We need a mini ducted quadcopter with a WiFi camera for the Christmas range. It's for kids from about eight up and parents who've never flown anything, indoors or in a dry, calm garden. They fly it with our 2.4 GHz handset and watch the picture on a phone. I want 25 m of control and 12 m of video in the open, and it has to do a flip. Plan on 200,000 a year. Cost off our line should be about 9 dollars, battery included, or the shops won't take it.

It has to fit our small gift box, so no more than 115 mm square and 60 mm high, and under 50 g. It runs on 3.7 V, takes about 10 W in a hover and should hover for 0.09 hours, so a bit over five minutes. The USB charging lead already exists and takes a two-pole plug of the JST PH pattern, 2 mm pitch, the solid-pin kind rated at 4.5 A. Swapping the battery and replacing a broken propeller must need no tools. Kids are rough: allow 20 N from a hand fitting the battery or leaning on the top, and 10 N knocks on a duct, a foot or the nose without anything breaking. It must pass the toy rules, EN 71 and EN 62115, so think about what happens when a blade gets blocked. And it should look shiny and fast on the shelf.

We're an ordinary toy works: our own toolroom and press shop, moulding, spraying and printing, and long hand-assembly benches. Around us are the usual suppliers for die casting, turned parts, circuit boards, packaging and foam, textiles, small motors, cells and radio parts. Send me a layout and your reasons before we cut any steel.

The designer's answer:

**What five minutes on 3.7 V allows**

The brief allows 50 g; flight time asks for less. I aim for 38 g, or 9.5 gf a rotor in a hover. At 10 W the cell gives 10 / 3.7 = 2.7 A, and 0.09 h of that is 0.24 Ah. A 300 mAh cell covers it with a fifth to spare on its rating; drained this fast, it gives less. It measures 20 x 8.5 x 35 mm and weighs about 8 g.

The other load cases come from hands and furniture: 20 N on the cell as it goes in, 20 N on top of the body, and 10 N on a duct, a foot or the nose.

**Four rotors inside 115 mm**

The rotors stand 58 mm apart. Each duct has a lip 45.6 mm across, so the craft is 58 + 45.6 = 103.6 mm square. Propellers of 38.8 mm run in a throat of about 41.1 mm, which leaves nearly 1.2 mm all round.

The flight board, 25 x 33 mm with cut corners, sits between the ducts and clears their lips by just over 1 mm.

**Where the cell goes**

The motors are 16 mm long and stand upright, with room under them for their leads, so the craft already has height below the ducts. The cell can lie there or on top of the boards.

On top, it would sit under the body, which would have to come off for every swap. So it hangs under the deck in two straps, whose undersides are 8.1 mm above the floor. It slides in from behind.

**Direct drive with brushed motors**

The cost aim decides this. A brushless motor needs six switches; a brushed one that turns only one way needs one switch and a diode. That is 4 transistors on the board instead of 24.

I take coreless motors, 7 x 16 mm, with a 1 mm shaft. Two turn each way, so their torques cancel and yaw comes from unbalancing them.

- **Hover:** 0.65 mN m at 19,000 rpm, against a rating of 0.7.
- **Full throttle:** 1.3 mN m at 27,000 rpm, which is the motor's peak. Thrust goes with speed squared: (27 / 19)² = 2.0 times the weight, for the short burst that a flip takes.
- **Gearing:** a 3:1 reduction would ask this motor for 57,000 rpm in a hover, and it reaches only 45,000 unloaded. The propeller goes straight on the shaft.

The motor's own two bushes carry the rotor, whose thrust is at most about 0.19 N.

Four motors at 1.8 A and the video board at 0.35 A add up to about 7.5 A, more than the plug's 4.5 A. The controller therefore holds the mean of any two seconds to 4.5 A and lets a flip draw more for a moment. It reads the current on a shunt, and stops all four motors within 0.1 s if a blade is blocked.

**One frame from a straight-pull tool**

Separate ducts clipped to a centre plate would mean four more mouldings and four joints in each craft. One black PP moulding does the whole job: ducts, motor holders, deck, straps and pegs. PP bends where a stiffer plastic would crack.

To serve the cost aim, its tool runs without slides. Most upright walls have about 0.7 degrees of draft and the ducts 1 degree. Where the core has to reach under something, there is an opening in line with it: the deck has windows over the straps and over the cell's catch.

Duct walls are 0.8 mm and the deck 0.9 mm. Stiffness comes from two rails beside the cell, 1 to 1.3 mm thick, running from front duct to rear duct. Each arm continues past its duct as two ribs to the rail, and a 2 mm web ties the outer ribs in where they meet.

**Holding motors and cell without screws**

Each motor is pressed down between four ribs on a 6.86 mm circle until it stands on their steps. A barb of 0.2 mm snaps over its edge, with ramps flat enough to push the motor out again from below.

The cell meets a wall in front and a catch 1.7 mm high behind. A sponge pad above presses it on the straps with about 4 N and leaves 0.7 mm for the pouch to swell. A thumb on the catch's lip frees it.

**The body that comes off**

The body is 1 mm ABS, moulded in a polished cavity and sprayed red for the shelf. Screws would cost time and need a tool. Instead, one wing tip hooks on a long peg and the other snaps over a short barbed one.

The barb stands about 0.6 mm proud of the tab's inner face, and the tab bends over about 8 mm: 1.5 x 1 x 0.6 / 8² = 1.4% strain. An ABS snap takes 3 to 4%. But the barb last presses on the lower rim of the tab's hole, only 4.65 mm below the wing's edge, and if the corners above hold stiff it's 0.9 / 4.65² = 4.2%. That bending must be worked out and the barb lowered to suit. A rib from wing to wing keeps the tips from spreading, but stops short of the tip that has to spring.

**Propellers in two hands**

They are black PP, moulded, with four blades each. Three flats in the bore grip the shaft, so a child can pull one off and push on a spare. One raised bar on dome and arm marks anticlockwise, two mark clockwise.

**Two radios and their heat**

Control must outlast the picture, so it has its own 2.4 GHz link. Its antenna is a 31 mm wire, a quarter wave (300 / 2.4 / 4), led forward out of the boards and up into the nose.

The video board hangs in the body with its parts facing down, and its coaxial antenna stands outside at the tail. It gives off 0.35 x 3.7 = 1.3 W. Air passes between the gap round the lens and two slots in the tail. Above 60 °C the stream slows, and the board is switched off once the rotors have stood for two minutes.

**Leads**

A motor's two leads loop in the foot, climb a slot in the inner leg, run in a groove under the arm and rise between the root ribs to their plug. The hole in the foot is 5.5 mm, because the plug measures 5.1 mm across its corners. No lead crosses a moving joint.

The battery socket hangs on its leads below the rear ducts, where two fingers reach it. A comb on the rear wall takes the pull off the solder.

**Bought parts**

Motors, cell, camera, antennas, connectors and six 1.4 x 5 tapping screws are catalogue types.

**Putting it together**

1. Press the cell pad into the frame, then the motors, each with its plug passed through the foot first.
2. Screw down the finished flight board, plug in the motors and press on the propellers.
3. Fit camera, antenna and video board in the upturned body.
4. Plug in the video lead, hook the body on and snap it down.
5. Slide in the cell and plug it.

The video lead has a spare turn, so the body can be laid aside for repairs.

**Check against the brief**

- **Size:** met, 103.6 mm square and 53.3 mm high, against 115 and 60.
- **Mass under 50 g:** met on estimate, 38 to 42 g. At 42 g the hover torque would be 0.72 mN m, just over the motor's rating, so the first samples get weighed; above 0.7 / 0.65 x 38 = 40.9 g it needs a stronger motor.
- **Hover, 0.09 h at 10 W:** to be tested. On paper it takes 2.6 A x 3.7 V = 9.6 W and 0.23 Ah.
- **Flip:** to be tested. On a full cell the thrust is twice the weight at 38 g, and 1.8 times at 42 g. Held to 4.5 A, the craft lifts only about 1.3 times its weight.
- **Charging lead:** met, the cell's plug is two-pole PH, 2 mm pitch, 4.5 A.
- **Battery without tools:** to be tested. A thumb frees the catch and the plug pulls out by hand, but the catch's tongue must stand 1.7 mm of bending at every swap.
- **Propellers without tools:** to be tested. The motor must stay in its ribs while a propeller is pulled off.
- **First-time pilots:** to be tested. A gyro and a pressure sensor are there to hold it level and at height.
- **Range, 25 m and 12 m:** to be tested.
- **20 N from a hand:** to be tested.
- **10 N knocks:** to be tested. The thin ducts and spokes are the weak spot. I estimate that 4 N brings a duct to its blades, and that 10 N on a foot tilts its motor by 10 degrees. The stall stop protects the motor; stiffer walls would cost weight, and the motors have little torque to spare in a hover. So this stays open: ducts and spokes must be stiffened and stronger motors found, unless you let a duct touch its blades. That's yours to answer.
- **EN 71 and EN 62115:** to be tested, also with a finger in a duct. If a motor's switch fails shut, the controller can't stop a blocked blade, which goes on drawing up to 3.8 A; the board needs a second cut-off.
- **Shiny on the shelf:** to be judged on painted samples.
- **9 dollars:** not costed. Brushed direct drive, the slide-free frame tool and the snap fits serve it, but parts and labour must be priced before steel is cut.
- **200,000 a year:** to be tested in a pilot run. The moulded and die-cut parts suit it; the hand assembly has yet to be timed.

design.py (build123d, millimetres) builds the pieces and their assembly, and ends with product, the parts list, where each made piece names the folder of its shop programs. Its other words: bodies: what moves as one, the first standing still; joins: how the copies of a body hold; joints: a tree, each at 0 in the pose drawn; cables: drawn only; order: each copy with the way it comes from, and how far; show: about six seconds of the product at work; in_place: wound, tied or threaded where it sits; yearly: how many are made in a year; spec: the ratings, loads, sizes and flows of such a product; turn: leaves its place by turning; drives: what moves each axis; balances: it walks, flies, swims or balances. Part 1 of 2:

FILE: design.py
"""Mini ducted quadcopter with a WiFi camera. The nose points to -y, so the craft's own left is +x."""

import functools
import math

from build123d import *


DRAFT = 0.7
LEAN = math.tan(math.radians(DRAFT))
STANDING = (Align.CENTER, Align.CENTER, Align.MIN)
HANGING = (Align.CENTER, Align.CENTER, Align.MAX)
UPRIGHT = (Align.CENTER, Align.MIN)
GRIP = 0.04  # where a plug is a light friction fit

# Ducts
ROTOR = 29
DUCT_BOTTOM, DUCT_THROAT, DUCT_TOP = 19, 25.6, 29
DUCT_BORE_R, DUCT_WALL, DUCT_DRAFT = 20.45, 0.8, 1
LIP_R, LIP_Z = 22.8, 28.3
PAD_D, PAD_R, PAD_Z = 1, 21.55, (27.4, 28.7)

# Coreless motor 716
MOTOR_D, MOTOR_LENGTH, SHAFT_D, SHAFT_OUT = 7, 16, 1, 5
SHELL_WALL, END_CAP, TUBE_R, BUSH_LENGTH, BUSH_PLAY = 0.35, 0.8, 1.2, 1.5, 0.02
MAGNET_R, MAGNET_Z, COIL_R, COIL_Z, COMMUTATOR_R = 2.4, (-12, -2), (2.6, 2.95), (-13, -1.5), 0.9

# Motor holders, vanes and arms
HOLDER_TOP, LEDGE, SLEEVE_BOTTOM = 22.5, 17.5, 14
COLLAR_R, SLEEVE_R, HOLDER_BORE_R = 5.2, 5.65, 4.42
MOTOR_TOP, MOTOR_CRUSH = 21.2, 0.07
MOTOR_BARB, MOTOR_BARB_WIDTH, MOTOR_BARB_RAMP = 0.2, 1.4, 20
MOTOR_SEAT = MOTOR_TOP - MOTOR_LENGTH
LEG_R, WINDOWS = 5.3, [(9, 94), (146, 197)]  # degrees, from and to
FOOT_FLOOR, FOOT_ROUND, FOOT_HOLE = 1.2, 1.3, 5.5
ARM_ANGLE = 237
VANE_ANGLES = (ARM_ANGLE - 120, ARM_ANGLE + 120)
RIB_ANGLES, RIB_WIDTH, STEP_R, STEP_WIDTH = (*VANE_ANGLES, ARM_ANGLE - 27, ARM_ANGLE + 27), 0.7, 2.9, 1.1
SPOKE_START, SPOKE_END = 4.6, DUCT_BORE_R + DUCT_WALL / 2
VANE_Z, VANE_HALF, VANE_LAND, VANE_FLARE = 21.4, 0.95, 0.55, 0.35
VANE_SWELL, VANE_ROOTS = 0.45, (7.2, 19.2)
ARM_WIDTH, ARM_TOP = 3.4, 22.2
CUFF_WIDTH, CUFF_TOP, CUFF_START = 4.6, 23, 19.8
GROOVE_WIDTH, GROOVE_TOP, GROOVE_START, SLOT_TOP = 1.6, 20, 2.4, MOTOR_TOP + 0.1

MARK_SIZE, MARK_PITCH, MARK_HEIGHT, DOME_MARK_R, MARKS = (1.8, 0.5), 1.1, 0.2, 2.4, {1: 1, -1: 2}
ARM_MARK_R = 7.5

# Bridges between the ducts, and the deck
WALL = 0.9
DECK_TOP = 21.2
DECK_BOTTOM = DECK_TOP - WALL
FRONT_BRIDGE, BRIDGE_HALF, NOTCH_HALF, NOTCH_FLARE = 25, 9.5, 5.3, 0.8
SIDE_BRIDGE, REAR_BRIDGE, SHELF_START = 26.2, 31.2, 21
BATTERY_LEAD, LEAD_SLOT, LEAD_SLOT_X, LEAD_Z, COMB_THICK, COMB_TOP = 1.3, 1, 1.1, 22.8, 2, 25.2
DECK_SHOULDER_Y, DECK_NECK_Y = 13.6, 21.8
RAIL_X, RAIL_THICK, RAIL_BOTTOM, RAIL_TOP, RAIL_KNEE, RAIL_END = 10.9, 1.3, 14.5, 23, 12.5, 18.6
ROOT_RIB_OFFSET, ROOT_RIB_KNEE, ROOT_RIB_SPLAY, BUTTRESS_R, CROSS_RIB_Y = 1.5, 5, 52, LIP_R + 0.7, 4.1
ROOT_WEB = 2  # its width along the rail
PEG_D, PEG_Z, PEG_END = 2, 25.5, 29.3
POST_FACE, POST_WIDTH, POST_TOP, BARB_END, BARB_TIP_Z, BARB_RAMP = 27, 4.4, 27.2, 27.9, 24.8, 25

# Cell 852025, at its largest size, and its bay
CELL_WIDTH, CELL_THICK, CELL_LENGTH, CELL_TAPE, CELL_LEAD_X = 20, 8.5, 35, 9, 7.5
CELL_FRONT, CELL_Z, CELL_SWELL = -14, 9.6, 0.7  # the bay leaves room for a pouch that has swollen
CELL_REAR = CELL_FRONT + CELL_LENGTH
BAY_HALF, BAY_CEILING, BOSS_BOTTOM = CELL_WIDTH / 2 + 0.3, CELL_Z + CELL_THICK + CELL_SWELL, 19.1
DECK_HALF = BAY_HALF + WALL
STRAP_Y, STRAP_WIDTH, STRAP_FLOOR, STRAP_PLAY, STRAP_LEAD = (-8.2, 8.2), 6.2, 1.5, 0.2, (2, 0.6)
STOP_WIDTH, STOP_THICK, STOP_BOTTOM = 9.6, 1, 13
CATCH_WIDTH, CATCH_HEIGHT, CATCH_LAND, CATCH_LIP, CATCH_RAMPS = 7, 1.7, 0.5, 1, (70, 20)
PAD_SEAT_SIZE, PAD_SEAT_Z = (19, 2 * CROSS_RIB_Y - RAIL_THICK), RAIL_TOP - 0.8
CELL_PAD_SIZE, CELL_PAD_ROUND, CELL_PAD_THICK = [size + 0.6 for size in PAD_SEAT_SIZE], 1, 5

# Battery connector: JST PH pattern, two poles at 2 mm; its contacts are left out
PH_PITCH, PH_SOCKET, PH_PLUG, PH_ENGAGED, PH_FLANGE = 2, (5.9, 7.6, 4.8), (4.7, 6.8, 3.5), 4.8, (5.8, 0.8, 4.5)
PH_Y, PH_Z = 40, 17.5  # it hangs under the ducts, where two fingers take it by its sides

# Antenna connector: Hirose U.FL, 2.5 mm high when mated; its contacts are left out
UFL_BASE, UFL_D, UFL_HEIGHT, UFL_MATED, UFL_CAP_D, UFL_CRIMP = (2.6, 2.6, 0.35), 2, 1.25, 2.5, 2.7, (1.4, 3, 1.3)

# Motor and video connectors: Molex PicoBlade 53047 and 51021, 1.25 mm pitch
PICO_PITCH, PICO_ENDS, PICO_DEPTH, PICO_HEIGHT, PICO_OFFSET = 1.25, 3, 3.2, 4.2, 0.45
PICO_WALL, PICO_FLOOR, PICO_FLANGE, PICO_PIN, PICO_TAIL, PICO_HOLE = 0.45, 1, 0.7, 0.32, 2, 0.5

# Screws and boards
SCREW_D, SCREW_LENGTH, SCREW_HEAD, PILOT_D, BOSS_D, BOARD_HOLE = 1.4, 5, (2.7, 1.16), 1.1, 3, 1.6
BOARD_THICK = 0.8
FLIGHT_Z, FLIGHT_SIZE, FLIGHT_CORNER = 24.6, (25, 33), (4, 5.8)
FLIGHT_TOP = FLIGHT_Z + BOARD_THICK
FLIGHT_SCREWS = [(x, y) for y in (-13.5, 13.5) for x in (-7.5, 7.5)]
SOCKET_X, SOCKET_Y, VIDEO_SOCKET, VIDEO_WAYS = 9.5, 4.2, (1.8, -13.4), 4
BATTERY_PADS, BATTERY_HOLE = [(-1.5, 12.5), (1.5, 12.5)], 1
RADIO_PAD, WIRE_HOLE = (-4.4, -14.8), 0.5
RADIO_WIRE_D, RADIO_CORE_D, RADIO_BEND = 0.6, 0.3, 1.8
RADIO_RISE, RADIO_Y, RADIO_Z, RADIO_TIP = 2.2, -19.4, 22.6, (-24, 34.5)  # a quarter wave in all
CLIP_SIZE, CLIP_SLOT, CLIP_TOP = (2.4, 2.5), RADIO_WIRE_D - 0.04, 23.6
BAROMETER, FOAM_SIZE, FOAM_WINDOW, FOAM_ROUND, FOAM_THICK = (8.5, 9.3), (6.1, 5.6), (3.1, 2.6), 1, 1.5
VIDEO_Y, VIDEO_Z, VIDEO_WIDTH, VIDEO_ENDS, VIDEO_CORNER = -1.5, 37, 21, (-13.5, 15.5), (4, 5.5)
VIDEO_SCREWS = [(-8.2, -2), (8.2, -2)]
VIDEO_PADS, AERIAL_SOCKET = [(-4.8 + 1.7 * k, 14.2) for k in range(VIDEO_WAYS)], (4.8, 11.4)
RIBBON_Y = -12.8

# Canopy. A row of the hull is its half width at the sill, its place along y and the height of its crest
SILL, SKIRT = DUCT_TOP, 22
CANOPY_WALL = 1
HULL = [(6.3, -28, 48.4), (9.2, -26.5, 50.7), (11.2, -24, 52.1), (12.7, -20, 53), (13.7, -15, 53.3), (14.3, -6, 52.3),
        (14.1, 4, 49.4), (12.7, 13, 45), (10.6, 19.5, 41), (8.2, 24, 37.9), (5.4, 26.3, 35)]
NOSE_Y, TAIL_Y, NOSE_LEAN, SIDE_LEAN = HULL[0][1], HULL[-1][1], 3.5, 3
WING_TIP, WING_TIP_Y, WING_ROOT, WING_ROOT_Y = 27.9, (-5.8, 4.8), 9, (-10.3, 19)
WING_TOP_TIP, WING_TOP_MIDDLE, WING_LEAN = 34.2, 37, 5
WING_CORNER, WING_EDGE, WING_BLEND = 3.6, 2, 5
TAB_BOTTOM, TAB_WIDTH, TAB_START = 23.2, (5, 9), 24
TAB_BLEND = 1.5  # where a tab's edges meet the sill
EYE_D = PEG_D + 0.3
LENS_Z, WINDOW_D, BEZEL_D, BEZEL_PROUD = 42.4, 10.4, 13.2, 0.3
VIDEO_PILOT_DEPTH = 12  # cored right up to the wall
SOCKET_RIB = 0.9  # thickness of the rib that backs the video board while the antenna's plug is pressed on
VENT_X, VENT_WIDTH, VENT_TOP = 2.6, 2.2, 33
HOOP = [(WING_TIP, 29.2), (13, 29.6), (10.9, 32), (10.9, 38), (6, 40.5), (0, 41)]  # the free edge of the rib from wing to wing
HOOP_END = 19  # on the barb's side the rib rises from here into the wing's roof

# Camera
LENS_Y, BARREL_D, BARREL_LENGTH, NOTCH_D, GLASS_D = -25.2, 8.6, 2, 1.6, 3.3
NECK_D, NECK_LENGTH, CAMERA_SIDE, CAMERA_DEPTH, GLUE_GAP, POCKET_PLAY = 7, 1.2, 8.5, 5, 0.05, 0.1
CAMERA_BACK = LENS_Y + BARREL_LENGTH + NECK_LENGTH + CAMERA_DEPTH

# Video antenna, from its root in the canopy
AERIAL_ROOT, AERIAL_D, AERIAL_TIP_D, AERIAL_TIP, AERIAL_STUB = (-5.5, 21.3, 38.8), 1.3, 1.6, 3.2, 6
AERIAL_PATH = [(0, 0, 0), (0.5, 0.1, 1.9), (1.9, 0.4, 4.2), (4.5, 0.9, 6.9), (7.6, 1.4, 9.9)]
AERIAL_TIP_WAY, AERIAL_COLLAR_D = (0.82, 0.15, 0.55), 3.3
AERIAL_STUB_D, AERIAL_TUBE_D = AERIAL_TIP_D, 3.7  # the hole that holds the root passes the tip

# Propellers. A row of the blade is its radius, its leading edge's y and z, and its trailing edge's z.
PROP_R, HUB_R, HUB_BOTTOM, HUB_SHOULDER, HUB_HEIGHT = 19.4, 4.2, 24.3, 5.1, 8.7
BLADE = [(2.4, 2.7, 4.6, 0.35), (5, 3.8, 4.7, 0.35), (8.5, 4.3, 4.4, 0.45), (12, 3.85, 3.8, 0.7), (16, 2.8, 3.05, 1), (20, 1.7, 2.4, 1.3)]
TRAILING_Y, BLADE_THICK, BLADE_LAND, CAMBER = -2.15, 0.75, 0.45, 0.06
DIMPLE_D, DIMPLE_DEPTH = 1, 2
HUB_WALL, SPIGOT_R, SPIGOT_OUT = 0.9, 1.4, 2.3
BORE_D, BORE_CRUSH = SHAFT_D + 0.06, 0.025  # three flats in the bore bite on the shaft
BORE_TOP = MOTOR_TOP + SHAFT_OUT - HUB_BOTTOM

# Rotors: the signs of x and y, the way it turns seen from above, and the angle at which it stands.
ROTORS = {"front left": (1, -1, -1, 81), "front right": (-1, -1, 1, 44), "rear right": (-1, 1, -1, 81), "rear left": (1, 1, 1, 79)}


def radial(angle, at=0):
    """An upright plane across the radius at that angle; its x points anticlockwise."""
    return Plane.YZ.rotated((0, 0, angle)).offset(at)


def four(part):
    """A part drawn round the rear left rotor's axis, set there and mirrored to the other three."""
    with BuildPart() as all_four:
        with Locations((ROTOR, ROTOR)):
            add(part)
        mirror(about=Plane.YZ)
        mirror(about=Plane.XZ)
    return all_four.part


def upright(width, low, high, widens, middle=0):
    """The drafted outline of a wall or rib, that wide at its top; it widens upward (1) or downward (-1)."""
    foot = width / 2 - widens * (high - low) * LEAN
    with BuildSketch() as outline:
        Polygon((middle - foot, low), (middle + foot, low), (middle + width / 2, high), (middle - width / 2, high), align=None)
    return outline.sketch


def bore_r(z):
    return DUCT_BORE_R + (z - DUCT_BOTTOM) * math.tan(math.radians(DUCT_DRAFT))


def holder_bore_r(z):
    return HOLDER_BORE_R - (HOLDER_TOP - z) * LEAN


def duct():
    """A ring with a bell mouth, and a small pad on its lip over each vane."""
    with BuildPart() as ring:
        with BuildSketch(Plane.XZ):
            with BuildLine():
                throat = bore_r(DUCT_THROAT)
                wall = Polyline((throat, DUCT_THROAT), (DUCT_BORE_R, DUCT_BOTTOM), (DUCT_BORE_R + DUCT_WALL, DUCT_BOTTOM), (throat + DUCT_WALL, DUCT_THROAT))
                under = TangentArc(wall @ 1, (LIP_R, LIP_Z), tangent=wall % 1)
                bead = ThreePointArc(under @ 1, (LIP_R - 0.55, DUCT_TOP), (LIP_R - 0.9, DUCT_TOP - 0.22))
                TangentArc(wall @ 0, bead @ 1, tangent=-(wall % 0))
            make_face()
        revolve(axis=Axis.Z)
        with BuildSketch(Plane.XY.offset(PAD_Z[0])):
            with PolarLocations(PAD_R, 2, VANE_ANGLES[1], 240):
                Circle(PAD_D / 2)
        extrude(amount=PAD_Z[1] - PAD_Z[0])
    return ring.part


def duct_throat():
    """All that lies inside the middle of a duct's wall; walls that join a duct end on it."""
    with BuildPart() as throat:
        with BuildSketch(Plane.XZ):
            with BuildLine():
                wall = Polyline((LIP_R - 0.4, LIP_Z + 0.2), (0, LIP_Z + 0.2), (0, DUCT_BOTTOM), (SPOKE_END, DUCT_BOTTOM), (SPOKE_END, DUCT_THROAT - 0.5))
                TangentArc(wall @ 1, wall @ 0, tangent=wall % 1)
            make_face()
        revolve(axis=Axis.Z)
    return throat.part


def holder_room():
    """The room for the motor, and under it the room in which its leads turn."""
    with BuildPart() as room:
        with Locations((0, 0, FOOT_FLOOR)):
            Cone(holder_bore_r(FOOT_FLOOR), HOLDER_BORE_R, HOLDER_TOP - FOOT_FLOOR, align=STANDING)
    return room.part


def lead_groove():
    """The way of a motor's leads: up a slot in the inner leg, along the arm and through the duct's wall. The arm's thick back keeps it from twisting."""
    with BuildPart() as groove:
        with BuildSketch(radial(ARM_ANGLE, GROOVE_START)):
            add(upright(GROOVE_WIDTH, 0, SLOT_TOP, -0.75))
        extrude(amount=DUCT_BORE_R + DUCT_WALL + 0.5 - GROOVE_START)
        with BuildSketch(Plane.XZ.rotated((0, 0, ARM_ANGLE))):
            Polygon((SPOKE_START, SLOT_TOP), (SPOKE_START + SLOT_TOP - GROOVE_TOP, GROOVE_TOP), (LIP_R, GROOVE_TOP), (LIP_R, SLOT_TOP), align=None)
        extrude(amount=GROOVE_WIDTH, both=True, mode=Mode.SUBTRACT)
    return groove.part


def holder_ribs():
    """Four pointed ribs that grip the motor, each with a lead-in at the top and a step on which the motor stands."""
    seat, half = MOTOR_D / 2 - MOTOR_CRUSH, RIB_WIDTH / 2
    spots = [Rot(0, 0, angle) for angle in RIB_ANGLES]
    with BuildPart() as ribs:
        with BuildSketch(Plane.XY.offset(HOLDER_TOP)):
            with Locations(*spots):
                Polygon((seat - 0.02, 0), (seat + RIB_WIDTH, -half), (COLLAR_R, -half), (COLLAR_R, half), (seat + RIB_WIDTH, half), align=None)
        extrude(amount=MOTOR_SEAT - HOLDER_TOP, taper=-0.55)
        with BuildSketch(Plane.XZ):
            Polygon((seat, MOTOR_SEAT), (SPOKE_START, MOTOR_SEAT), (SPOKE_START, HOLDER_TOP), (seat + 0.3, HOLDER_TOP), (seat, HOLDER_TOP - 0.6), align=None)
        revolve(axis=Axis.Z, mode=Mode.INTERSECT)
        with BuildSketch(Plane.XY.offset(MOTOR_SEAT)):
            with Locations(*[spot * Pos(STEP_R, 0) for spot in spots]):
                Rectangle(HOLDER_BORE_R - STEP_R, STEP_WIDTH, align=(Align.MIN, Align.CENTER))
        extrude(amount=FOOT_FLOOR - MOTOR_SEAT, taper=-DRAFT)
    return ribs.part


def motor_barb():
    """A low nose over the leads' slot. It snaps over the motor's shell, and its flat ramps let a thumb push the motor in and a rod push it out."""
    tip, slope = MOTOR_D / 2 - MOTOR_BARB, math.tan(math.radians(MOTOR_BARB_RAMP))
    land = SLOT_TOP + MOTOR_BARB / slope
    with BuildPart() as barb:
        with BuildSketch(Plane.XZ.rotated((0, 0, ARM_ANGLE))):
            Polygon((MOTOR_D / 2, SLOT_TOP), (SPOKE_START, SLOT_TOP), (SPOKE_START, HOLDER_TOP), (tip + (HOLDER_TOP - land) * slope, HOLDER_TOP), (tip, land), align=None)
        extrude(amount=MOTOR_BARB_WIDTH / 2, both=True)
    return barb.part


def holder():
    """A sleeve, legs with two windows between them, and a round foot with a hole that passes the motor's plug."""
    with BuildPart() as legs:
        with BuildSketch(Plane.XZ) as half:
            Polygon((0, 0), (LEG_R - SLEEVE_BOTTOM * LEAN, 0), (LEG_R, SLEEVE_BOTTOM), (0, SLEEVE_BOTTOM), align=None)
            fillet(half.vertices().group_by(Axis.Y)[0].sort_by(Axis.X)[-1], FOOT_ROUND)
        revolve(axis=Axis.Z)
        for start, end in WINDOWS:
            with BuildSketch(Plane.XY.offset(SLEEVE_BOTTOM).rotated((0, 0, (start + end) / 2))):
                slope = math.tan(math.radians(end - start) / 2)
                Polygon((1, -slope), (MOTOR_D, -MOTOR_D * slope), (MOTOR_D, MOTOR_D * slope), (1, slope), align=None)
            extrude(amount=-SLEEVE_BOTTOM, taper=-DRAFT, mode=Mode.SUBTRACT)
    with BuildPart() as p:
        with BuildSketch(Plane.XZ):
            Polygon((0, SLEEVE_BOTTOM), (SLEEVE_R - (LEDGE - SLEEVE_BOTTOM) * LEAN, SLEEVE_BOTTOM), (SLEEVE_R, LEDGE),
                    (COLLAR_R + (HOLDER_TOP - LEDGE) * LEAN, LEDGE), (COLLAR_R, HOLDER_TOP), (0, HOLDER_TOP), align=None)
        revolve(axis=Axis.Z)
        Cone(holder_bore_r(FOOT_FLOOR) - 0.2, holder_bore_r(FOOT_FLOOR), FOOT_FLOOR, align=STANDING)
        add(legs.part)
        add(holder_room(), mode=Mode.SUBTRACT)
        Cylinder(FOOT_HOLE / 2, FOOT_FLOOR, align=STANDING, mode=Mode.SUBTRACT)
        add([holder_ribs(), motor_barb()])
    return p.part


def vane():
    """A spoke that slants at 45 degrees and swells into holder and duct; its slope runs on down the holder to the ledge."""
    half, back = VANE_HALF, VANE_HALF - VANE_LAND
    with BuildPart() as p:
        with BuildSketch(radial(0)):
            Polygon((LEDGE - VANE_Z, LEDGE), (half + VANE_FLARE, LEDGE), (half, VANE_Z + back), (-half, VANE_Z - half), align=None)
        extrude(amount=SLEEVE_R)
        with BuildSketch(Plane.XZ):
            Polygon((SPOKE_START, LEDGE), (SLEEVE_R, LEDGE), (SLEEVE_R - (HOLDER_TOP - LEDGE) * LEAN, HOLDER_TOP), (SPOKE_START, HOLDER_TOP), align=None)
        revolve(axis=Axis.Z, mode=Mode.INTERSECT)
        for at, swell in zip((SPOKE_START, *VANE_ROOTS, SPOKE_END), (VANE_SWELL / 4, 0, 0, VANE_SWELL)):
            with BuildSketch(radial(0, at)):
                with Locations((0, VANE_Z)):
                    Polygon((-half, -half - swell), (-back, -half - swell), (half, back - swell), (half, half + swell), (back, half + swell), (-half, swell - back), align=None)
        loft(ruled=True)
    return p.part


def pod():
    """One duct with its motor holder, two vanes and the arm that hides the leads."""
    with BuildPart() as p:
        add(duct())
        add(holder())
        for angle in VANE_ANGLES:
            add(vane(), rotation=(0, 0, angle))
        with BuildSketch(radial(ARM_ANGLE, SPOKE_START)):
            add(upright(ARM_WIDTH, LEDGE, ARM_TOP, -1))
        extrude(amount=SPOKE_END - SPOKE_START)
        with BuildSketch(Plane.XY.offset(CUFF_TOP).rotated((0, 0, ARM_ANGLE))):
            with Locations((CUFF_START, 0)):
                Rectangle(SPOKE_END - CUFF_START, CUFF_WIDTH, align=(Align.MIN, Align.CENTER))
        extrude(amount=LEDGE - CUFF_TOP, taper=-DRAFT)
        add(lead_groove(), mode=Mode.SUBTRACT)
    return p.part


def bridge(at):
    """A notched wall across y from duct to duct, with its outer face at x = at."""
    with BuildPart() as p:
        with BuildSketch(Plane.XZ):
            add(upright(WALL + 0.1, DUCT_BOTTOM, LIP_Z, 1, at - WALL / 2))
        extrude(amount=BRIDGE_HALF, both=True)
        with BuildSketch(Plane.YZ):
            Polygon((-NOTCH_HALF, DECK_TOP), (NOTCH_HALF, DECK_TOP), (NOTCH_HALF + NOTCH_FLARE, LIP_Z), (-NOTCH_HALF - NOTCH_FLARE, LIP_Z), align=None)
        extrude(amount=at + WALL, mode=Mode.SUBTRACT)
    return p.part


def deck_outline():
    with BuildSketch() as outline:
        half = [(NOTCH_HALF, WALL / 2 - FRONT_BRIDGE), (NOTCH_HALF, -DECK_NECK_Y), (DECK_HALF, -DECK_SHOULDER_Y),
                (DECK_HALF, DECK_SHOULDER_Y), (NOTCH_HALF, DECK_NECK_Y), (NOTCH_HALF, REAR_BRIDGE - WALL / 2)]
        Polygon(*half, *[(-x, y) for x, y in half[::-1]], align=None)
    return outline.sketch


def rail():
    """A deep wall beside the cell, from a front duct to a rear one. A web at its middle ties it to the two outer root ribs, where they meet."""
    with BuildPart() as p:
        with BuildSketch(Plane.XZ):
            add(upright(RAIL_THICK, RAIL_BOTTOM, LIP_Z, 1, RAIL_X))
        extrude(amount=RAIL_END, both=True)
        with BuildSketch(Plane.YZ):
            Polygon((RAIL_KNEE, RAIL_BOTTOM), (RAIL_END, RAIL_BOTTOM), (RAIL_END, DUCT_BOTTOM), (RAIL_END - 1.2, DUCT_BOTTOM), align=None)
            mirror(about=Plane.YZ)
        extrude(amount=ROTOR, mode=Mode.SUBTRACT)
        with BuildSketch(Plane.YZ.offset(RAIL_X)):
            add(upright(ROOT_WEB, RAIL_BOTTOM, RAIL_TOP, 1))
        extrude(amount=RAIL_THICK)
    return p.part


def root_ribs():
    """The two walls of an arm, carried on from its duct to the rail. The inner one turns aside, so that the motor's plug passes up between them."""
    with BuildPart() as rib:
        with BuildSketch(Plane.YZ.offset(-WALL)):
            add(upright(RAIL_THICK, RAIL_BOTTOM, LIP_Z, 1))
        extrude(amount=ROTOR)
        with BuildSketch(Plane.XZ):
            Polygon((-WALL, RAIL_BOTTOM), (ROOT_RIB_KNEE, RAIL_BOTTOM), (0, LEDGE), (0, DUCT_BOTTOM), (-WALL, DUCT_BOTTOM), align=None)
        extrude(amount=RAIL_THICK, both=True, mode=Mode.SUBTRACT)
    with BuildPart() as p:
        with Locations(*[Rot(0, 0, ARM_ANGLE) * Location((SPOKE_END, side * ROOT_RIB_OFFSET), turn) for side, turn in ((1, 0), (-1, -ROOT_RIB_SPLAY))]):
            add(rib.part)
        split(bisect_by=Plane.YZ.offset(RAIL_X - ROTOR))
        split(bisect_by=Plane.XZ.offset(ROTOR), keep=Keep.BOTTOM)
    return p.part


def board_room():
    """The room between the ducts for the flight board. Rails and ribs end under it, and rise only as buttresses under the lips."""
    height = LIP_Z - RAIL_TOP
    with BuildPart() as room:
        with Locations((0, 0, RAIL_TOP)):
            Box(2 * SHELF_START, 2 * DECK_NECK_Y, height, align=STANDING)
            with GridLocations(2 * ROTOR, 2 * ROTOR, 2, 2):
                Cone(BUTTRESS_R, BUTTRESS_R - 0.2, height, align=STANDING, mode=Mode.SUBTRACT)
    return room.part


def bay_room():
    """The room inside one strap, up through its window in the deck."""
    with BuildPart() as room:
        with BuildSketch(Plane.XZ) as across:
            add(upright(2 * BAY_HALF, CELL_Z, DECK_TOP, 1))
            fillet(across.vertices().group_by(Axis.Y)[0], 1)
        extrude(amount=STRAP_WIDTH / 2 + STRAP_PLAY, both=True)
    return room.part


def strap():
    """A stirrup that carries the cell."""
    low = CELL_Z - STRAP_FLOOR
    with BuildPart() as p:
        with BuildSketch(Plane.XZ) as across:
            add(upright(2 * (DECK_HALF + 0.2), low, DECK_TOP, 1))
            fillet(across.vertices().group_by(Axis.Y)[0], 1 + STRAP_FLOOR)
        extrude(amount=STRAP_WIDTH, both=True)
        with BuildSketch(Plane.YZ):
            add(upright(STRAP_WIDTH, low, DECK_TOP, 1))
        extrude(amount=ROTOR, both=True, mode=Mode.INTERSECT)
    return p.part


def strap_lead_in():
    """A ramp on the front strap's rear edge, which lifts the cell's nose as the pad presses it down."""
    edge, (run, drop) = STRAP_Y[0] + STRAP_WIDTH / 2 + STRAP_PLAY, STRAP_LEAD
    with BuildPart() as ramp:
        with BuildSketch(Plane.YZ):
            Polygon((edge - run, CELL_Z), (edge, CELL_Z - drop), (edge, CELL_Z), align=None)
        extrude(amount=CELL_WIDTH / 2 - 1, both=True)
    return ramp.part


def cell_stop():
    """A wall in front of the cell, braced to the front bridge by two gussets."""
    half, front = STOP_WIDTH / 2, WALL / 2 - FRONT_BRIDGE
    side = [(half - STOP_THICK, CELL_FRONT - STOP_THICK), (half - STOP_THICK, front), (half, front), (half, CELL_FRONT)]
    with BuildPart() as p:
        with BuildSketch(Plane.XY.offset(DECK_BOTTOM)):
            Polygon(*side, *[(-x, y) for x, y in side[::-1]], align=None)
        extrude(amount=STOP_BOTTOM - DECK_BOTTOM, taper=DRAFT)
        with BuildSketch(Plane.YZ):
            Polygon((front, STOP_BOTTOM), (CELL_FRONT - STOP_THICK - 0.3, STOP_BOTTOM), (front, DUCT_BOTTOM + 0.5), align=None)
        extrude(amount=STOP_WIDTH, both=True, mode=Mode.SUBTRACT)
    return p.part


def catch_line():
    """The catch's upper face, as (y, z): under the cell's tail, up the steep ramp that holds it, and down the flat one that leads it in."""
    hold, lead = (math.tan(math.radians(angle)) for angle in CATCH_RAMPS)
    crest, top = CELL_REAR + CATCH_HEIGHT / hold, CELL_Z + CATCH_HEIGHT
    return [(STRAP_Y[1], CELL_Z), (CELL_REAR, CELL_Z), (crest, top), (crest + CATCH_LAND, top),
            (crest + CATCH_LAND + (CATCH_HEIGHT + CATCH_LIP) / lead, CELL_Z - CATCH_LIP)]


def cell_catch():
    """A tongue that runs back from the rear strap's floor. Its nose rises behind the cell, and a thumb on its lip lets the cell go."""
    line = catch_line()
    root, heel, _, land, lip = [(y, z - STRAP_FLOOR) for y, z in line]
    with BuildPart() as p:
        with BuildSketch(Plane.YZ) as side:
            Polygon(root, (heel[0] + STRAP_FLOOR, heel[1]), (land[0] + STRAP_FLOOR, land[1] - 0.5), lip, *line[::-1], align=None)
            fillet(side.vertices().group_by(Axis.X)[-1], 0.4)
        extrude(amount=CATCH_WIDTH / 2, both=True)
    return p.part


def catch_room():
    """The room over the catch, up through its window in the deck."""
    line, end = catch_line(), REAR_BRIDGE - WALL - 0.3
    with BuildPart() as room:
        with BuildSketch(Plane.YZ):
            Polygon(*line, (end, line[-1][1] - 0.1), (end, DECK_TOP), (STRAP_Y[1], DECK_TOP), align=None)
        extrude(amount=CATCH_WIDTH / 2 + STRAP_PLAY, both=True)
    return room.part


def pad_seat():
    """The pocket in the cross beam, into which the foam pad is pushed from below."""
    with BuildPart() as seat:
        with BuildSketch(Plane.XY.offset(PAD_SEAT_Z)):
            RectangleRounded(*PAD_SEAT_SIZE, CELL_PAD_ROUND)
        extrude(amount=BAY_CEILING - PAD_SEAT_Z, taper=-DRAFT)
    return seat.part


def cross_beam():
    """A beam from rail to rail through the deck. Its lower edges are bevelled, and guard the foam pad from the cell's nose."""
    with BuildPart() as p:
        with BuildSketch(Plane.YZ) as section:
            with Locations((0, BAY_CEILING)):
                Rectangle(2 * CROSS_RIB_Y + RAIL_THICK, RAIL_TOP - BAY_CEILING, align=UPRIGHT)
            chamfer(section.vertices().group_by(Axis.Y)[0], 0.5)
        extrude(amount=RAIL_X, both=True)
    return p.part


def lead_comb():
    """Three teeth in the rear notch. They pinch the battery leads, and take the pull off their solder joints."""
    with BuildPart() as p:
        with BuildSketch(Plane.XZ.offset(WALL - REAR_BRIDGE)) as face:
            with Locations((0, DECK_BOTTOM)):
                Rectangle(2 * (NOTCH_HALF - 1), COMB_TOP - DECK_BOTTOM, align=UPRIGHT)
            with Locations(*[(side * LEAD_SLOT_X, LEAD_Z - BATTERY_LEAD / 2) for side in (-1, 1)]):
                Rectangle(LEAD_SLOT, COMB_TOP, align=UPRIGHT, mode=Mode.SUBTRACT)
            chamfer(face.vertices().group_by(Axis.Y)[-1], 0.35)
        extrude(amount=-COMB_THICK)
    return p.part


def wire_clip():
    """A slotted block on the deck that holds the radio wire in the nose."""
    with BuildPart() as p:
        with BuildSketch(Plane.YZ) as face:
            with Locations((RADIO_Y, DECK_TOP)):
                Rectangle(CLIP_SIZE[1], CLIP_TOP - DECK_TOP, align=UPRIGHT)
            with Locations((RADIO_Y, RADIO_Z - RADIO_WIRE_D / 2)):
                Rectangle(CLIP_SLOT, CLIP_TOP, align=UPRIGHT, mode=Mode.SUBTRACT)
            chamfer(face.vertices().group_by(Axis.Y)[-1], 0.3)
        extrude(amount=CLIP_SIZE[0] / 2, both=True)
    return p.part


def hand_mark(way):
    """The bars that pair a propeller and a motor with their place."""
    with BuildSketch() as bars:
        with GridLocations(0, MARK_PITCH, 1, MARKS[way]):
            Rectangle(*MARK_SIZE)
    return bars.sketch


def pilot(depth):
    """A drafted hole with a lead-in for a tapping screw, down from z = 0. It has its size halfway down the screw."""
    radius = lambda down: PILOT_D / 2 + (SCREW_LENGTH / 2 - down) * LEAN
    with BuildPart() as p:
        with BuildSketch(Plane.XZ):
            Polygon((0, 0), (0, -depth), (radius(depth), -depth), (radius(0.2), -0.2), (SCREW_D / 2 + 0.1, 0), align=None)
        revolve(axis=Axis.Z)
    return p.part


def barb_ramp():
    """The slope on the short peg, down which the wing's tab slides until its eye snaps home."""
    return Plane((BARB_END, 0, BARB_TIP_Z), z_dir=(-math.cos(math.radians(BARB_RAMP)), 0, -math.sin(math.radians(BARB_RAMP))))


def peg_post(end, barbed):
    """A wall that fills a side bridge's notch from duct to duct, with its shelf, its post and the peg on which a wing's eye sits."""
    with BuildPart() as p:
        with Locations((SHELF_START, 0, DECK_BOTTOM)):
            Box(SIDE_BRIDGE - WALL / 2 - SHELF_START, 2 * NOTCH_HALF, WALL, align=(Align.MIN, Align.CENTER, Align.MIN))
        with BuildSketch(Plane.XZ):
            add(upright(WALL, DECK_TOP, POST_TOP, -1, SIDE_BRIDGE - WALL / 2))
        extrude(amount=NOTCH_HALF + NOTCH_FLARE, both=True)
        with BuildSketch(Plane.XY.offset(DECK_TOP)):
            with Locations((POST_FACE, 0)):
                Rectangle(POST_FACE - SIDE_BRIDGE + WALL / 2, POST_WIDTH, align=(Align.MAX, Align.CENTER))
        extrude(amount=POST_TOP - DECK_TOP, taper=DRAFT)
    with BuildPart() as peg:
        with BuildSketch(Plane.YZ.offset(SIDE_BRIDGE)):
            with Locations((0, PEG_Z)):
                Circle(PEG_D / 2)
        extrude(amount=end - SIDE_BRIDGE)
        if barbed:
            split(bisect_by=barb_ramp())
        else:
            fillet(peg.edges().sort_by(Axis.X)[-1], 0.8)
    with BuildPart() as both:
        add([p.part, peg.part])
    return both.part


@functools.cache
def make_frame():
    with BuildPart() as walls:
        for at, turn in ((SIDE_BRIDGE, 0), (REAR_BRIDGE, 90), (SIDE_BRIDGE, 180), (FRONT_BRIDGE, 270)):
            add(bridge(at), rotation=(0, 0, turn))
        with PolarLocations(0, 2):
            add(rail())
        add(four(root_ribs()))
        add([four(duct_throat()), board_room()], mode=Mode.SUBTRACT)
    with BuildPart() as frame:
        add(walls.part)
        with BuildSketch(Plane.XY.offset(DECK_BOTTOM)):
            add(deck_outline())
        extrude(amount=WALL)
        # The cell's bay: two straps, a beam with the pad's seat over the cell, a stop in front of it and a catch behind it.
        with Locations(*[(0, y) for y in STRAP_Y]):
            add(strap())
            add(bay_room(), mode=Mode.SUBTRACT)
        add([strap_lead_in(), catch_room()], mode=Mode.SUBTRACT)
        add([cross_beam(), cell_stop(), cell_catch()])
        add(pad_seat(), mode=Mode.SUBTRACT)
        # Bosses for the flight board, each tied to its rail; their rounded lower ends lie over the cell.
        with Locations(*[(x, y, BOSS_BOTTOM) for x, y in FLIGHT_SCREWS]):
            Cylinder(BOSS_D / 2, DECK_BOTTOM - BOSS_BOTTOM, align=STANDING)
        fillet(frame.edges(Select.LAST).group_by(Axis.Z)[0], 0.6)
        with Locations(*[((x + math.copysign(RAIL_X, x)) / 2, y - math.copysign(0.5, y), RAIL_TOP) for x, y in FLIGHT_SCREWS]):
            Box(RAIL_X - FLIGHT_SCREWS[-1][0], RAIL_THICK, RAIL_TOP - BOSS_BOTTOM - 0.3, align=HANGING)
        with BuildSketch(Plane.XY.offset(FLIGHT_Z)):
            with Locations(*FLIGHT_SCREWS):
                Circle(BOSS_D / 2)
        extrude(amount=DECK_TOP - FLIGHT_Z, taper=-2)
        with Locations(*[(x, y, FLIGHT_Z) for x, y in FLIGHT_SCREWS]):
            add(pilot(SCREW_LENGTH - BOARD_THICK + 0.55), mode=Mode.SUBTRACT)
        add([lead_comb(), wire_clip()])
        add(peg_post(BARB_END, True))
        add(peg_post(PEG_END, False), rotation=(0, 0, 180))
        add(four(pod()))
        with BuildSketch(Plane.XY.offset(ARM_TOP)):
            for sx, sy, way, _ in ROTORS.values():
                along = math.degrees(math.atan2(sy * math.sin(math.radians(ARM_ANGLE)), sx * math.cos(math.radians(ARM_ANGLE))))
                with Locations(Location((sx * ROTOR, sy * ROTOR), along) * Pos(ARM_MARK_R, 0)):
                    add(hand_mark(way))
        extrude(amount=MARK_HEIGHT)
    return frame.part


def arch(half, y, crest):
    """A section of the hull. It is squarer toward nose and tail, and leans with them."""
    fullness = 3 + 1.5 * (y / NOSE_Y) ** 4
    side_lean, end_lean = math.tan(math.radians(SIDE_LEAN)), math.tan(math.radians(NOSE_LEAN))
    points = []
    for step in range(17):
        turn = math.pi * step / 16
        across, up = math.cos(turn) * half ** -0.3, math.sin(turn) * (crest - SKIRT) ** -0.3
        reach = (abs(across) ** fullness + abs(up) ** fullness) ** (-1 / fullness)
        z = SKIRT + (crest - SKIRT) * up * reach
        points.append((across * reach * (half - (z - SILL) * side_lean), y * (1 + (z - SILL) * end_lean / NOSE_Y), z))
    return Face(Wire([Edge.make_spline(points, parameters=list(range(17))), Edge.make_line(points[-1], points[0])]))


@functools.cache
def canopy_form(inset):
    """Hull and wings as one blended solid, that far inside the canopy's skin."""
    guide, sections = Edge.make_spline(HULL), []
    for step in range(25):
        at, way = guide @ (step / 24), guide % (step / 24)
        shift = inset * (1 - step / 12)
        half = at.X - (inset * math.hypot(way.X, way.Y) - shift * way.X) / way.Y
        crest = at.Z - (inset * math.hypot(way.Z, way.Y) - shift * way.Z) / way.Y
        sections.append(arch(half, at.Y + shift, crest))
    with BuildPart() as wings:
        with BuildSketch(Plane.XY.offset(SKIRT)) as plan:
            one = [(WING_ROOT, WING_ROOT_Y[0]), (WING_TIP, WING_TIP_Y[0]), (WING_TIP, WING_TIP_Y[1]), (WING_ROOT, WING_ROOT_Y[1])]
            Polygon(*one, *[(-x, y) for x, y in one[::-1]], align=None)
            offset(amount=(SILL - SKIRT) * math.tan(math.radians(WING_LEAN)) - inset, kind=Kind.INTERSECTION)
            corners = plan.vertices().group_by(Axis.X)
            fillet(corners[0] + corners[-1], WING_CORNER - inset)
        extrude(amount=WING_TOP_MIDDLE - SKIRT + 1, taper=WING_LEAN)
        with BuildSketch(Plane.XZ):
            crown = WING_TIP ** 2 / (2 * (WING_TOP_MIDDLE - WING_TOP_TIP))
            with Locations((0, WING_TOP_MIDDLE - crown)):
                Circle(crown - inset)
        extrude(amount=2 * ROTOR, both=True, mode=Mode.INTERSECT)
        fillet(wings.faces().sort_by(Axis.Z)[-1].edges(), WING_EDGE - inset)
    with BuildPart() as form:
        loft(sections)
        add(wings.part)
        hull = form.faces().filter_by(GeomType.BSPLINE).sort_by(SortBy.AREA)[-1]
        roots = [e for e in hull.edges() if e.center().Z > SKIRT + 0.1 and WING_ROOT_Y[0] - 2 < e.center().Y < WING_ROOT_Y[1]]
        fillet(roots, WING_BLEND + inset)
    return form.part


def over_sill(half_length, half_width, top):
    """All that lies above the canopy's lower edge, which dips to a tab at each wing tip."""
    with BuildPart() as space:
        with Locations((0, 0, SILL)):
            Box(2 * half_width, 2 * half_length, top - SILL, align=STANDING)
        with BuildSketch(Plane.YZ.offset(TAB_START)) as tab:
            Polygon((-TAB_WIDTH[0] / 2, TAB_BOTTOM), (TAB_WIDTH[0] / 2, TAB_BOTTOM), (TAB_WIDTH[1] / 2, SILL), (-TAB_WIDTH[1] / 2, SILL), align=None)
            fillet(tab.vertices().group_by(Axis.Y)[0], 1.5)
            with Locations((0, SILL)):
                Rectangle(2 * TAB_WIDTH[1], CANOPY_WALL, align=UPRIGHT)
            fillet(tab.vertices().sort_by_distance((0, SILL))[:2], TAB_BLEND)
        extrude(amount=half_width - TAB_START)
        mirror(about=Plane.YZ)
    return space.part


def nose_plane(out):
    """The nose's leaning face round the lens, or a plane that far in front of it."""
    lean = math.radians(NOSE_LEAN)
    return Plane((0, NOSE_Y + (LENS_Z - SILL) * math.tan(lean) - out, LENS_Z), x_dir=(1, 0, 0), z_dir=(0, -math.cos(lean), math.sin(lean)))


def window():
    with BuildPart() as p:
        with BuildSketch(Plane.XZ.offset(-NOSE_Y + 2)):
            with Locations((0, LENS_Z)):
                Circle(WINDOW_D / 2)
        extrude(amount=-5.5)
    return p.part


def eyes():
    with BuildPart() as p:
        with BuildSketch(Plane.YZ.offset(TAB_START)):
            with Locations((0, PEG_Z)):
                Circle(EYE_D / 2)
        extrude(amount=PEG_END + 1 - TAB_START)
        mirror(about=Plane.YZ)
    return p.part


def aerial_hole():
    radius = AERIAL_STUB_D / 2 + GLUE_GAP
    with BuildPart() as p:
        with Locations(AERIAL_ROOT):
            with Locations((0, 0, -AERIAL_STUB)):
                Cone(radius, radius + (AERIAL_STUB + 2) * LEAN, AERIAL_STUB + 2, align=STANDING)
    return p.part


def vents():
    """Two slots in the tail, open at the sill. With the gap round the lens they let air pass along both faces of the video board."""
    with BuildPart() as p:
        with BuildSketch(Plane.XZ.offset(2.2 - TAIL_Y)) as slots:
            for side in (-1, 1):
                add(upright(VENT_WIDTH, SILL - 1, VENT_TOP, -2, side * VENT_X))
            fillet(slots.vertices().group_by(Axis.Y)[-1], 0.8)
        extrude(amount=-3)
    return p.part


@functools.cache
def canopy_skin():
    """The outside, with the ring round the camera's window and the collar of the antenna."""
    with BuildPart() as ring:
        with BuildSketch(nose_plane(BEZEL_PROUD)):
            Circle(BEZEL_D / 2)
        extrude(amount=3, dir=(0, 1, 0))
        fillet(ring.faces().sort_by(Axis.Y)[0].edges(), 0.25)
    with BuildPart() as skin:
        add(canopy_form(0))
        add(ring.part)
        with Locations(AERIAL_ROOT):
            Cone(AERIAL_COLLAR_D / 2 + 0.2, AERIAL_COLLAR_D / 2, 3.5, align=HANGING)
    return skin.part


def hoop():
    """A rib that arches over the video board. It keeps the wings from spreading off their pegs, and runs out short of the wing tip that springs over the barb."""
    top = HULL[4][2]
    with BuildPart() as p:
        with BuildSketch(Plane.YZ):
            add(upright(CANOPY_WALL + 0.4, SILL, top, 0.75))
        extrude(amount=WING_TIP - 0.5, both=True)
        with BuildSketch(Plane.XZ):
            Polygon((WING_TIP, SILL), *HOOP, (0, SILL), align=None)
            mirror(about=Plane.YZ)
        extrude(amount=CANOPY_WALL, both=True, mode=Mode.SUBTRACT)
        split(bisect_by=Plane((HOOP_END, 0, SILL), z_dir=(-1, 0, 1)))
    return p.part


@functools.cache
def canopy_room():
    """The inside, less the hoop, the camera's pocket, the antenna's tube, the bosses of the video board and the rib behind its antenna socket."""
    top, pocket = HULL[4][2], CAMERA_SIDE + 2 * POCKET_PLAY
    mouth = LENS_Z - CAMERA_SIDE / 2
    with BuildPart() as fittings:
        with BuildSketch(Plane.XY.offset(mouth)):
            with Locations((0, CAMERA_BACK + GLUE_GAP + WALL)):
                Rectangle(pocket + 2 * WALL + 0.2, CAMERA_DEPTH + WALL - 0.5, align=(Align.CENTER, Align.MAX))
        extrude(amount=top - mouth, taper=-DRAFT)
        with BuildSketch(Plane.XY.offset(top)):
            with Locations((0, CAMERA_BACK + GLUE_GAP - (top - mouth - CAMERA_SIDE) * LEAN)):
                Rectangle(pocket - 2 * (top - mouth - CAMERA_SIDE) * LEAN, 2 * CAMERA_DEPTH, align=(Align.CENTER, Align.MAX))
        extrude(amount=mouth - top, taper=-DRAFT, mode=Mode.SUBTRACT)
        with BuildSketch(Plane.XZ.offset(-CAMERA_BACK - 0.3)):
            add(upright(CANOPY_WALL + 0.15, mouth + CAMERA_SIDE, top, 1))
        extrude(amount=CAMERA_DEPTH - 1)
        with BuildSketch(Plane.XY.offset(VIDEO_Z)):
            with Locations(*[(x, y + VIDEO_Y) for x, y in VIDEO_SCREWS]):
                Circle(BOSS_D / 2)
            with Locations((UFL_BASE[0] / 2 - AERIAL_SOCKET[0], VIDEO_Y + AERIAL_SOCKET[1])):
                Rectangle(VIDEO_WIDTH / 2, SOCKET_RIB, align=(Align.MAX, Align.CENTER))
        extrude(amount=top - VIDEO_Z, taper=-DRAFT)
        with BuildSketch(Plane(AERIAL_ROOT).offset(-AERIAL_STUB)):
            Circle(AERIAL_TUBE_D / 2)
        extrude(amount=AERIAL_STUB + 2, taper=-DRAFT)
        with Locations(*[Location((x, y + VIDEO_Y, VIDEO_Z), (180, 0, 0)) for x, y in VIDEO_SCREWS]):
            add(pilot(VIDEO_PILOT_DEPTH), mode=Mode.SUBTRACT)
    with BuildPart() as room:
        add(canopy_form(CANOPY_WALL))
        add([fittings.part, hoop()], mode=Mode.SUBTRACT)
    return room.part


@functools.cache
def make_canopy():
    with BuildPart() as canopy:
        add(canopy_skin())
        add(over_sill(2 * ROTOR, 2 * ROTOR, 3 * ROTOR), mode=Mode.INTERSECT)
        add(canopy_room(), mode=Mode.SUBTRACT)
        add([window(), eyes(), aerial_hole(), vents()], mode=Mode.SUBTRACT)
    return canopy.part

def blade_line(x, nose_y, nose_z, tail_z, lift=0):
    """The cambered line of a blade's section, from the trailing to the leading edge: its middle (0), back (1) or face (-1)."""
    tail, nose = Vector(x, TRAILING_Y, tail_z), Vector(x, nose_y, nose_z)
    chord = nose - tail
    middle = (tail + nose) / 2 + Vector(0, 0, CAMBER * chord.length + lift * BLADE_THICK / 2 * chord.length / chord.Y)
    land = Vector(0, 0, lift * BLADE_LAND / 2)
    return Edge.make_spline([tail + land, middle, nose + land], parameters=[0, 1, 2])


def between(upper, lower):
    return Face(Wire([upper, Edge.make_line(upper @ 1, lower @ 1), lower, Edge.make_line(lower @ 0, upper @ 0)]))


def hub_room():
    """The hollow under the hub's dome, round the spigot that takes the shaft."""
    with BuildPart() as room:
        with BuildSketch(Plane.XZ) as half:
            inner, outer, high = SPIGOT_R, HUB_R - HUB_WALL, HUB_HEIGHT - HUB_WALL - 0.3
            Polygon((inner, 0), (outer, 0), (outer - 0.1, HUB_SHOULDER + 0.6), (inner + 0.7, high), (inner + 0.1, high), align=None)
        revolve(axis=Axis.Z)
    return room.part


def dome_mark(way):
    with BuildPart() as mark:
        with BuildSketch(Plane.XZ):
            with Locations((0, HUB_SHOULDER)):
                Ellipse(HUB_R + MARK_HEIGHT, HUB_HEIGHT - HUB_SHOULDER + MARK_HEIGHT)
            split(bisect_by=Plane.YZ)
        revolve(axis=Axis.Z)
        with BuildSketch(Plane.XY.offset(HUB_SHOULDER)):
            with Locations((-DOME_MARK_R, 0)):
                add(hand_mark(way))
        extrude(amount=HUB_HEIGHT, mode=Mode.INTERSECT)
    return mark.part


def propeller(way):
    """A domed hub with the mark of that hand, and four blades set for turning anticlockwise, seen from above."""
    with BuildPart() as blade:
        loft([between(blade_line(*row, 1), blade_line(*row, -1)) for row in BLADE])
        Cylinder(PROP_R, 2 * HUB_HEIGHT, mode=Mode.INTERSECT)
    with BuildPart() as prop:
        with BuildSketch(Plane.XZ):
            with BuildLine():
                Polyline((0, HUB_HEIGHT), (0, -SPIGOT_OUT), (SPIGOT_R, -SPIGOT_OUT), (SPIGOT_R, 0), (HUB_R, 0), (HUB_R, HUB_SHOULDER))
                EllipticalCenterArc((0, HUB_SHOULDER), HUB_R, HUB_HEIGHT - HUB_SHOULDER, start_angle=0, arc_size=90)
            make_face()
        revolve(axis=Axis.Z)
        with PolarLocations(0, 4):
            add(blade.part)
        add(dome_mark(way))
        add(hub_room(), mode=Mode.SUBTRACT)
        with BuildSketch(Plane.XY.offset(-SPIGOT_OUT)):
            Circle(BORE_D / 2)
            RegularPolygon(SHAFT_D / 2 - BORE_CRUSH, 3, major_radius=False, mode=Mode.INTERSECT)
        extrude(amount=BORE_TOP + SPIGOT_OUT, mode=Mode.SUBTRACT)
        with Locations((0, 0, -SPIGOT_OUT)):
            Cone(SHAFT_D / 2 + 0.3, SHAFT_D / 2 - 0.1, 0.4, align=STANDING, mode=Mode.SUBTRACT)
        with Locations((0, 0, HUB_HEIGHT)):
            Hole(DIMPLE_D / 2, DIMPLE_DEPTH)
    return prop.part


def make_propeller_a():
    """It turns anticlockwise."""
    return propeller(1)


def make_propeller_b():
    """It turns clockwise."""
    with BuildPart() as prop:
        add(propeller(-1))
        mirror(about=Plane.XZ, mode=Mode.REPLACE)
    return prop.part


def make_motor_case():
    """Shell, bearing tube with its two bushes, magnet, end cap and brushes. The front face is z = 0."""
    shell, bush, cap = MOTOR_D / 2, SHAFT_D / 2 + BUSH_PLAY, END_CAP - MOTOR_LENGTH
    with BuildPart() as case:
        with BuildSketch(Plane.XZ) as half:
            Polygon((bush, 0.3), (bush, 0.3 - BUSH_LENGTH), (TUBE_R - SHELL_WALL, 0.3 - BUSH_LENGTH), (TUBE_R - SHELL_WALL, MAGNET_Z[0] + BUSH_LENGTH),
                    (bush, MAGNET_Z[0] + BUSH_LENGTH), (bush, MAGNET_Z[0]), (MAGNET_R, MAGNET_Z[0]), (MAGNET_R, MAGNET_Z[1]), (TUBE_R, MAGNET_Z[1]),
                    (TUBE_R, -SHELL_WALL), (shell - SHELL_WALL, -SHELL_WALL), (shell - SHELL_WALL, cap), (0, cap), (0, -MOTOR_LENGTH),
                    (shell, -MOTOR_LENGTH), (shell, 0), (TUBE_R, 0), (TUBE_R, 0.3), align=None)
            fillet(half.vertices().group_by(Axis.X)[-1], 0.2)
        revolve(axis=Axis.Z)
        with Locations((0, 0, cap)):
            with PolarLocations(COMMUTATOR_R + BUSH_PLAY + 0.1, 2):
                Box(0.2, 3, 1.4, align=STANDING)
    return case.part


def make_motor_armature():
    """Shaft, commutator and bell-shaped coil."""
    shaft, end = SHAFT_D / 2, END_CAP + BUSH_PLAY - MOTOR_LENGTH
    with BuildPart() as armature:
        with BuildSketch(Plane.XZ) as half:
            Polygon((0, end), (shaft, end), (shaft, end + 0.3), (COMMUTATOR_R, end + 0.3), (COMMUTATOR_R, COIL_Z[0]), (COIL_R[1], COIL_Z[0]),
                    (COIL_R[1], COIL_Z[1]), (COIL_R[0], COIL_Z[1]), (COIL_R[0], MAGNET_Z[0] - 0.3), (shaft, MAGNET_Z[0] - 0.3),
                    (shaft, SHAFT_OUT), (0, SHAFT_OUT), align=None)
            chamfer(half.vertices().group_by(Axis.Y)[-1].sort_by(Axis.X)[-1], 0.15)
        revolve(axis=Axis.Z)
    return armature.part


def pico_width(ways):
    return (ways - 1) * PICO_PITCH + PICO_ENDS


def pico_pocket(ways, tight=0):
    """The keyed outline in which plug and socket meet."""
    with BuildSketch() as outline:
        with Locations((0, PICO_OFFSET)):
            Rectangle(pico_width(ways) - 2 * PICO_WALL + tight, PICO_DEPTH - 2 * PICO_WALL + tight)
        with Locations((0, PICO_OFFSET + PICO_DEPTH / 2)):
            Rectangle(1, 2 * PICO_WALL, align=(Align.CENTER, Align.MAX))
    return outline.sketch


def pico_socket(ways):
    with BuildPart() as socket:
        with Locations((0, PICO_OFFSET)):
            Box(pico_width(ways), PICO_DEPTH, PICO_HEIGHT, align=STANDING)
        with BuildSketch(Plane.XY.offset(PICO_FLOOR)):
            add(pico_pocket(ways))
        extrude(amount=PICO_HEIGHT, mode=Mode.SUBTRACT)
        with GridLocations(PICO_PITCH, 0, ways, 1):
            Cylinder(PICO_PIN / 2, PICO_TAIL, align=HANGING)
    return socket.part


def pico_plug(ways):
    with BuildPart() as plug:
        with BuildSketch(Plane.XY.offset(PICO_FLOOR)):
            add(pico_pocket(ways, GRIP))
        extrude(amount=PICO_HEIGHT - PICO_FLOOR)
        chamfer(plug.faces().sort_by(Axis.Z)[0].edges(), 0.15)
        with Locations((0, PICO_OFFSET, PICO_HEIGHT)):
            Box(pico_width(ways), PICO_DEPTH - WALL / 2, PICO_FLANGE, align=STANDING)
    return plug.part


def make_motor_socket():
    return pico_socket(2)


def make_motor_plug():
    return pico_plug(2)


def make_video_socket():
    return pico_socket(VIDEO_WAYS)


def make_video_plug():
    return pico_plug(VIDEO_WAYS)


def make_antenna_socket():
    with BuildPart() as socket:
        Box(*UFL_BASE, align=STANDING)
        Cylinder(UFL_D / 2, UFL_HEIGHT, align=STANDING)
        chamfer(socket.edges().sort_by(Axis.Z)[-1], 0.15)
    return socket.part


def make_antenna_plug():
    """A cap that is pushed on the socket, with the crimp for the lead toward +y."""
    with BuildPart() as plug:
        with Locations((0, 0, UFL_MATED)):
            Cylinder(UFL_CAP_D / 2, UFL_MATED - UFL_BASE[2], align=HANGING)
            Box(*UFL_CRIMP, align=(Align.CENTER, Align.MIN, Align.MAX))
        Cylinder((UFL_D - GRIP) / 2, UFL_HEIGHT, align=STANDING, mode=Mode.SUBTRACT)
    return plug.part


def ph_tongue(length, tight=0):
    """The keyed part of the battery plug, along y from the floor of the socket's pocket."""
    with BuildPart() as tongue:
        with BuildSketch(Plane.XZ.offset(PH_ENGAGED - PH_SOCKET[1])):
            Rectangle(PH_PLUG[0] + tight, PH_PLUG[2] + tight)
            Rectangle(1.6, PH_SOCKET[2] / 2, align=UPRIGHT)
        extrude(amount=-length)
    return tongue.part


def make_battery_socket():
    with BuildPart() as socket:
        Box(*PH_SOCKET, align=(Align.CENTER, Align.MIN, Align.CENTER))
        add(ph_tongue(PH_ENGAGED), mode=Mode.SUBTRACT)
    return socket.part


def make_cell_plug():
    with BuildPart() as plug:
        add(ph_tongue(PH_PLUG[1], GRIP))
        chamfer(plug.faces().sort_by(Axis.Y)[0].edges(), 0.25)
        with Locations((0, PH_SOCKET[1] - PH_ENGAGED + PH_PLUG[1])):
            Box(*PH_FLANGE, align=(Align.CENTER, Align.MAX, Align.CENTER))
    return plug.part


def make_cell():
    """A pouch, with the protection board under tape at its rear end."""
    with BuildPart() as cell:
        Box(CELL_WIDTH, CELL_LENGTH - CELL_TAPE, CELL_THICK, align=(Align.CENTER, Align.MIN, Align.MIN))
        fillet(cell.edges(), 1.5)
        with BuildSketch(Plane.XZ.offset(CELL_TAPE - CELL_LENGTH + 2)):
            with Locations((0, CELL_THICK / 2)):
                RectangleRounded(CELL_WIDTH - 0.2, CELL_THICK - 0.4, 1.5)
        extrude(amount=-CELL_TAPE - 2)
        fillet(cell.faces().sort_by(Axis.Y)[-1].edges(), 0.6)
    return cell.part


def make_camera():
    """Lens barrel with six notches, and the square holder over the sensor. The barrel's face is y = 0."""
    with BuildPart() as camera:
        with BuildSketch(Plane.XZ):
            Circle(BARREL_D / 2)
        extrude(amount=-BARREL_LENGTH)
        with BuildSketch(Plane.XZ):
            Circle(GLASS_D / 2)
            with PolarLocations(BARREL_D / 2, 6, 30):
                Circle(NOTCH_D / 2)
        extrude(amount=-1, mode=Mode.SUBTRACT)
        with BuildSketch(Plane.XZ.offset(-BARREL_LENGTH)):
            Circle(NECK_D / 2)
        extrude(amount=-NECK_LENGTH)
        with Locations((0, BARREL_LENGTH + NECK_LENGTH)):
            Box(CAMERA_SIDE, CAMERA_DEPTH, CAMERA_SIDE, align=(Align.CENTER, Align.MIN, Align.CENTER))
    return camera.part


def make_camera_lens():
    with BuildPart() as lens:
        with BuildSketch(Plane.XZ.offset(-1)):
            Circle(GLASS_D / 2)
        extrude(amount=1.2)
        fillet(lens.faces().sort_by(Axis.Y)[0].edges(), 0.4)
    return lens.part


def make_antenna():
    """The end of the coaxial lead that stands outside the canopy, with a sleeve on its tip and one on its root."""
    with BuildPart() as antenna:
        with BuildLine() as path:
            Line((0, 0, -AERIAL_STUB), AERIAL_PATH[0])
            Spline(*AERIAL_PATH, tangents=((0, 0, 1), AERIAL_TIP_WAY))
        with BuildSketch(Plane.XY.offset(-AERIAL_STUB)):
            Circle(AERIAL_D / 2)
        sweep(path=path.line)
        with Locations((0, 0, -AERIAL_STUB)):
            Cylinder(AERIAL_STUB_D / 2, AERIAL_STUB - 0.3, align=STANDING)
        with BuildSketch(Plane(AERIAL_PATH[-1], z_dir=AERIAL_TIP_WAY).offset(-0.2)):
            Circle(AERIAL_TIP_D / 2)
        extrude(amount=AERIAL_TIP)
        fillet(antenna.faces().filter_by(GeomType.PLANE).sort_by(Axis.Z)[-1].edges(), 0.5)
    return antenna.part


def make_screw():
    """Pan-head screw for plastics, with a cross recess."""
    with BuildPart() as screw:
        Cylinder(SCREW_HEAD[0] / 2, SCREW_HEAD[1], align=STANDING)
        fillet(screw.edges().sort_by(Axis.Z)[-1], 0.45)
        Cylinder(SCREW_D / 2, SCREW_LENGTH, align=HANGING)
        chamfer(screw.faces().sort_by(Axis.Z)[0].edges(), 0.55)
        with Locations((0, 0, SCREW_HEAD[1])):
            with PolarLocations(0, 2, 0, 180):
                Box(1.5, 0.35, 0.6, align=HANGING, mode=Mode.SUBTRACT)
    return screw.part


def socket_place(sx, sy):
    """Where a motor's socket stands on the flight board, with its key toward the edge."""
    return Location((sx * SOCKET_X, sy * SOCKET_Y), -90 * sx)


def pins(place, ways):
    return [(place * Location(((k - (ways - 1) / 2) * PICO_PITCH, 0))).position for k in range(ways)]


def flight_outline():
    x, y = FLIGHT_SIZE[0] / 2, FLIGHT_SIZE[1] / 2
    half = [(x - FLIGHT_CORNER[0], -y), (x, FLIGHT_CORNER[1] - y), (x, y - FLIGHT_CORNER[1]), (x - FLIGHT_CORNER[0], y)]
    return half + [(-a, b) for a, b in half[::-1]]


def video_outline():
    x, (front, rear) = VIDEO_WIDTH / 2, VIDEO_ENDS
    half = [(x - 0.5, front), (x, front + 0.5), (x, rear - VIDEO_CORNER[1]), (x - VIDEO_CORNER[0], rear)]
    return half + [(-a, b) for a, b in half[::-1]]


def bare_board(outline, holes):
    with BuildPart() as board:
        with BuildSketch():
            Polygon(*outline, align=None)
            for d, places in holes:
                with Locations(*places):
                    Circle(d / 2, mode=Mode.SUBTRACT)
        extrude(amount=BOARD_THICK)
    return board.part
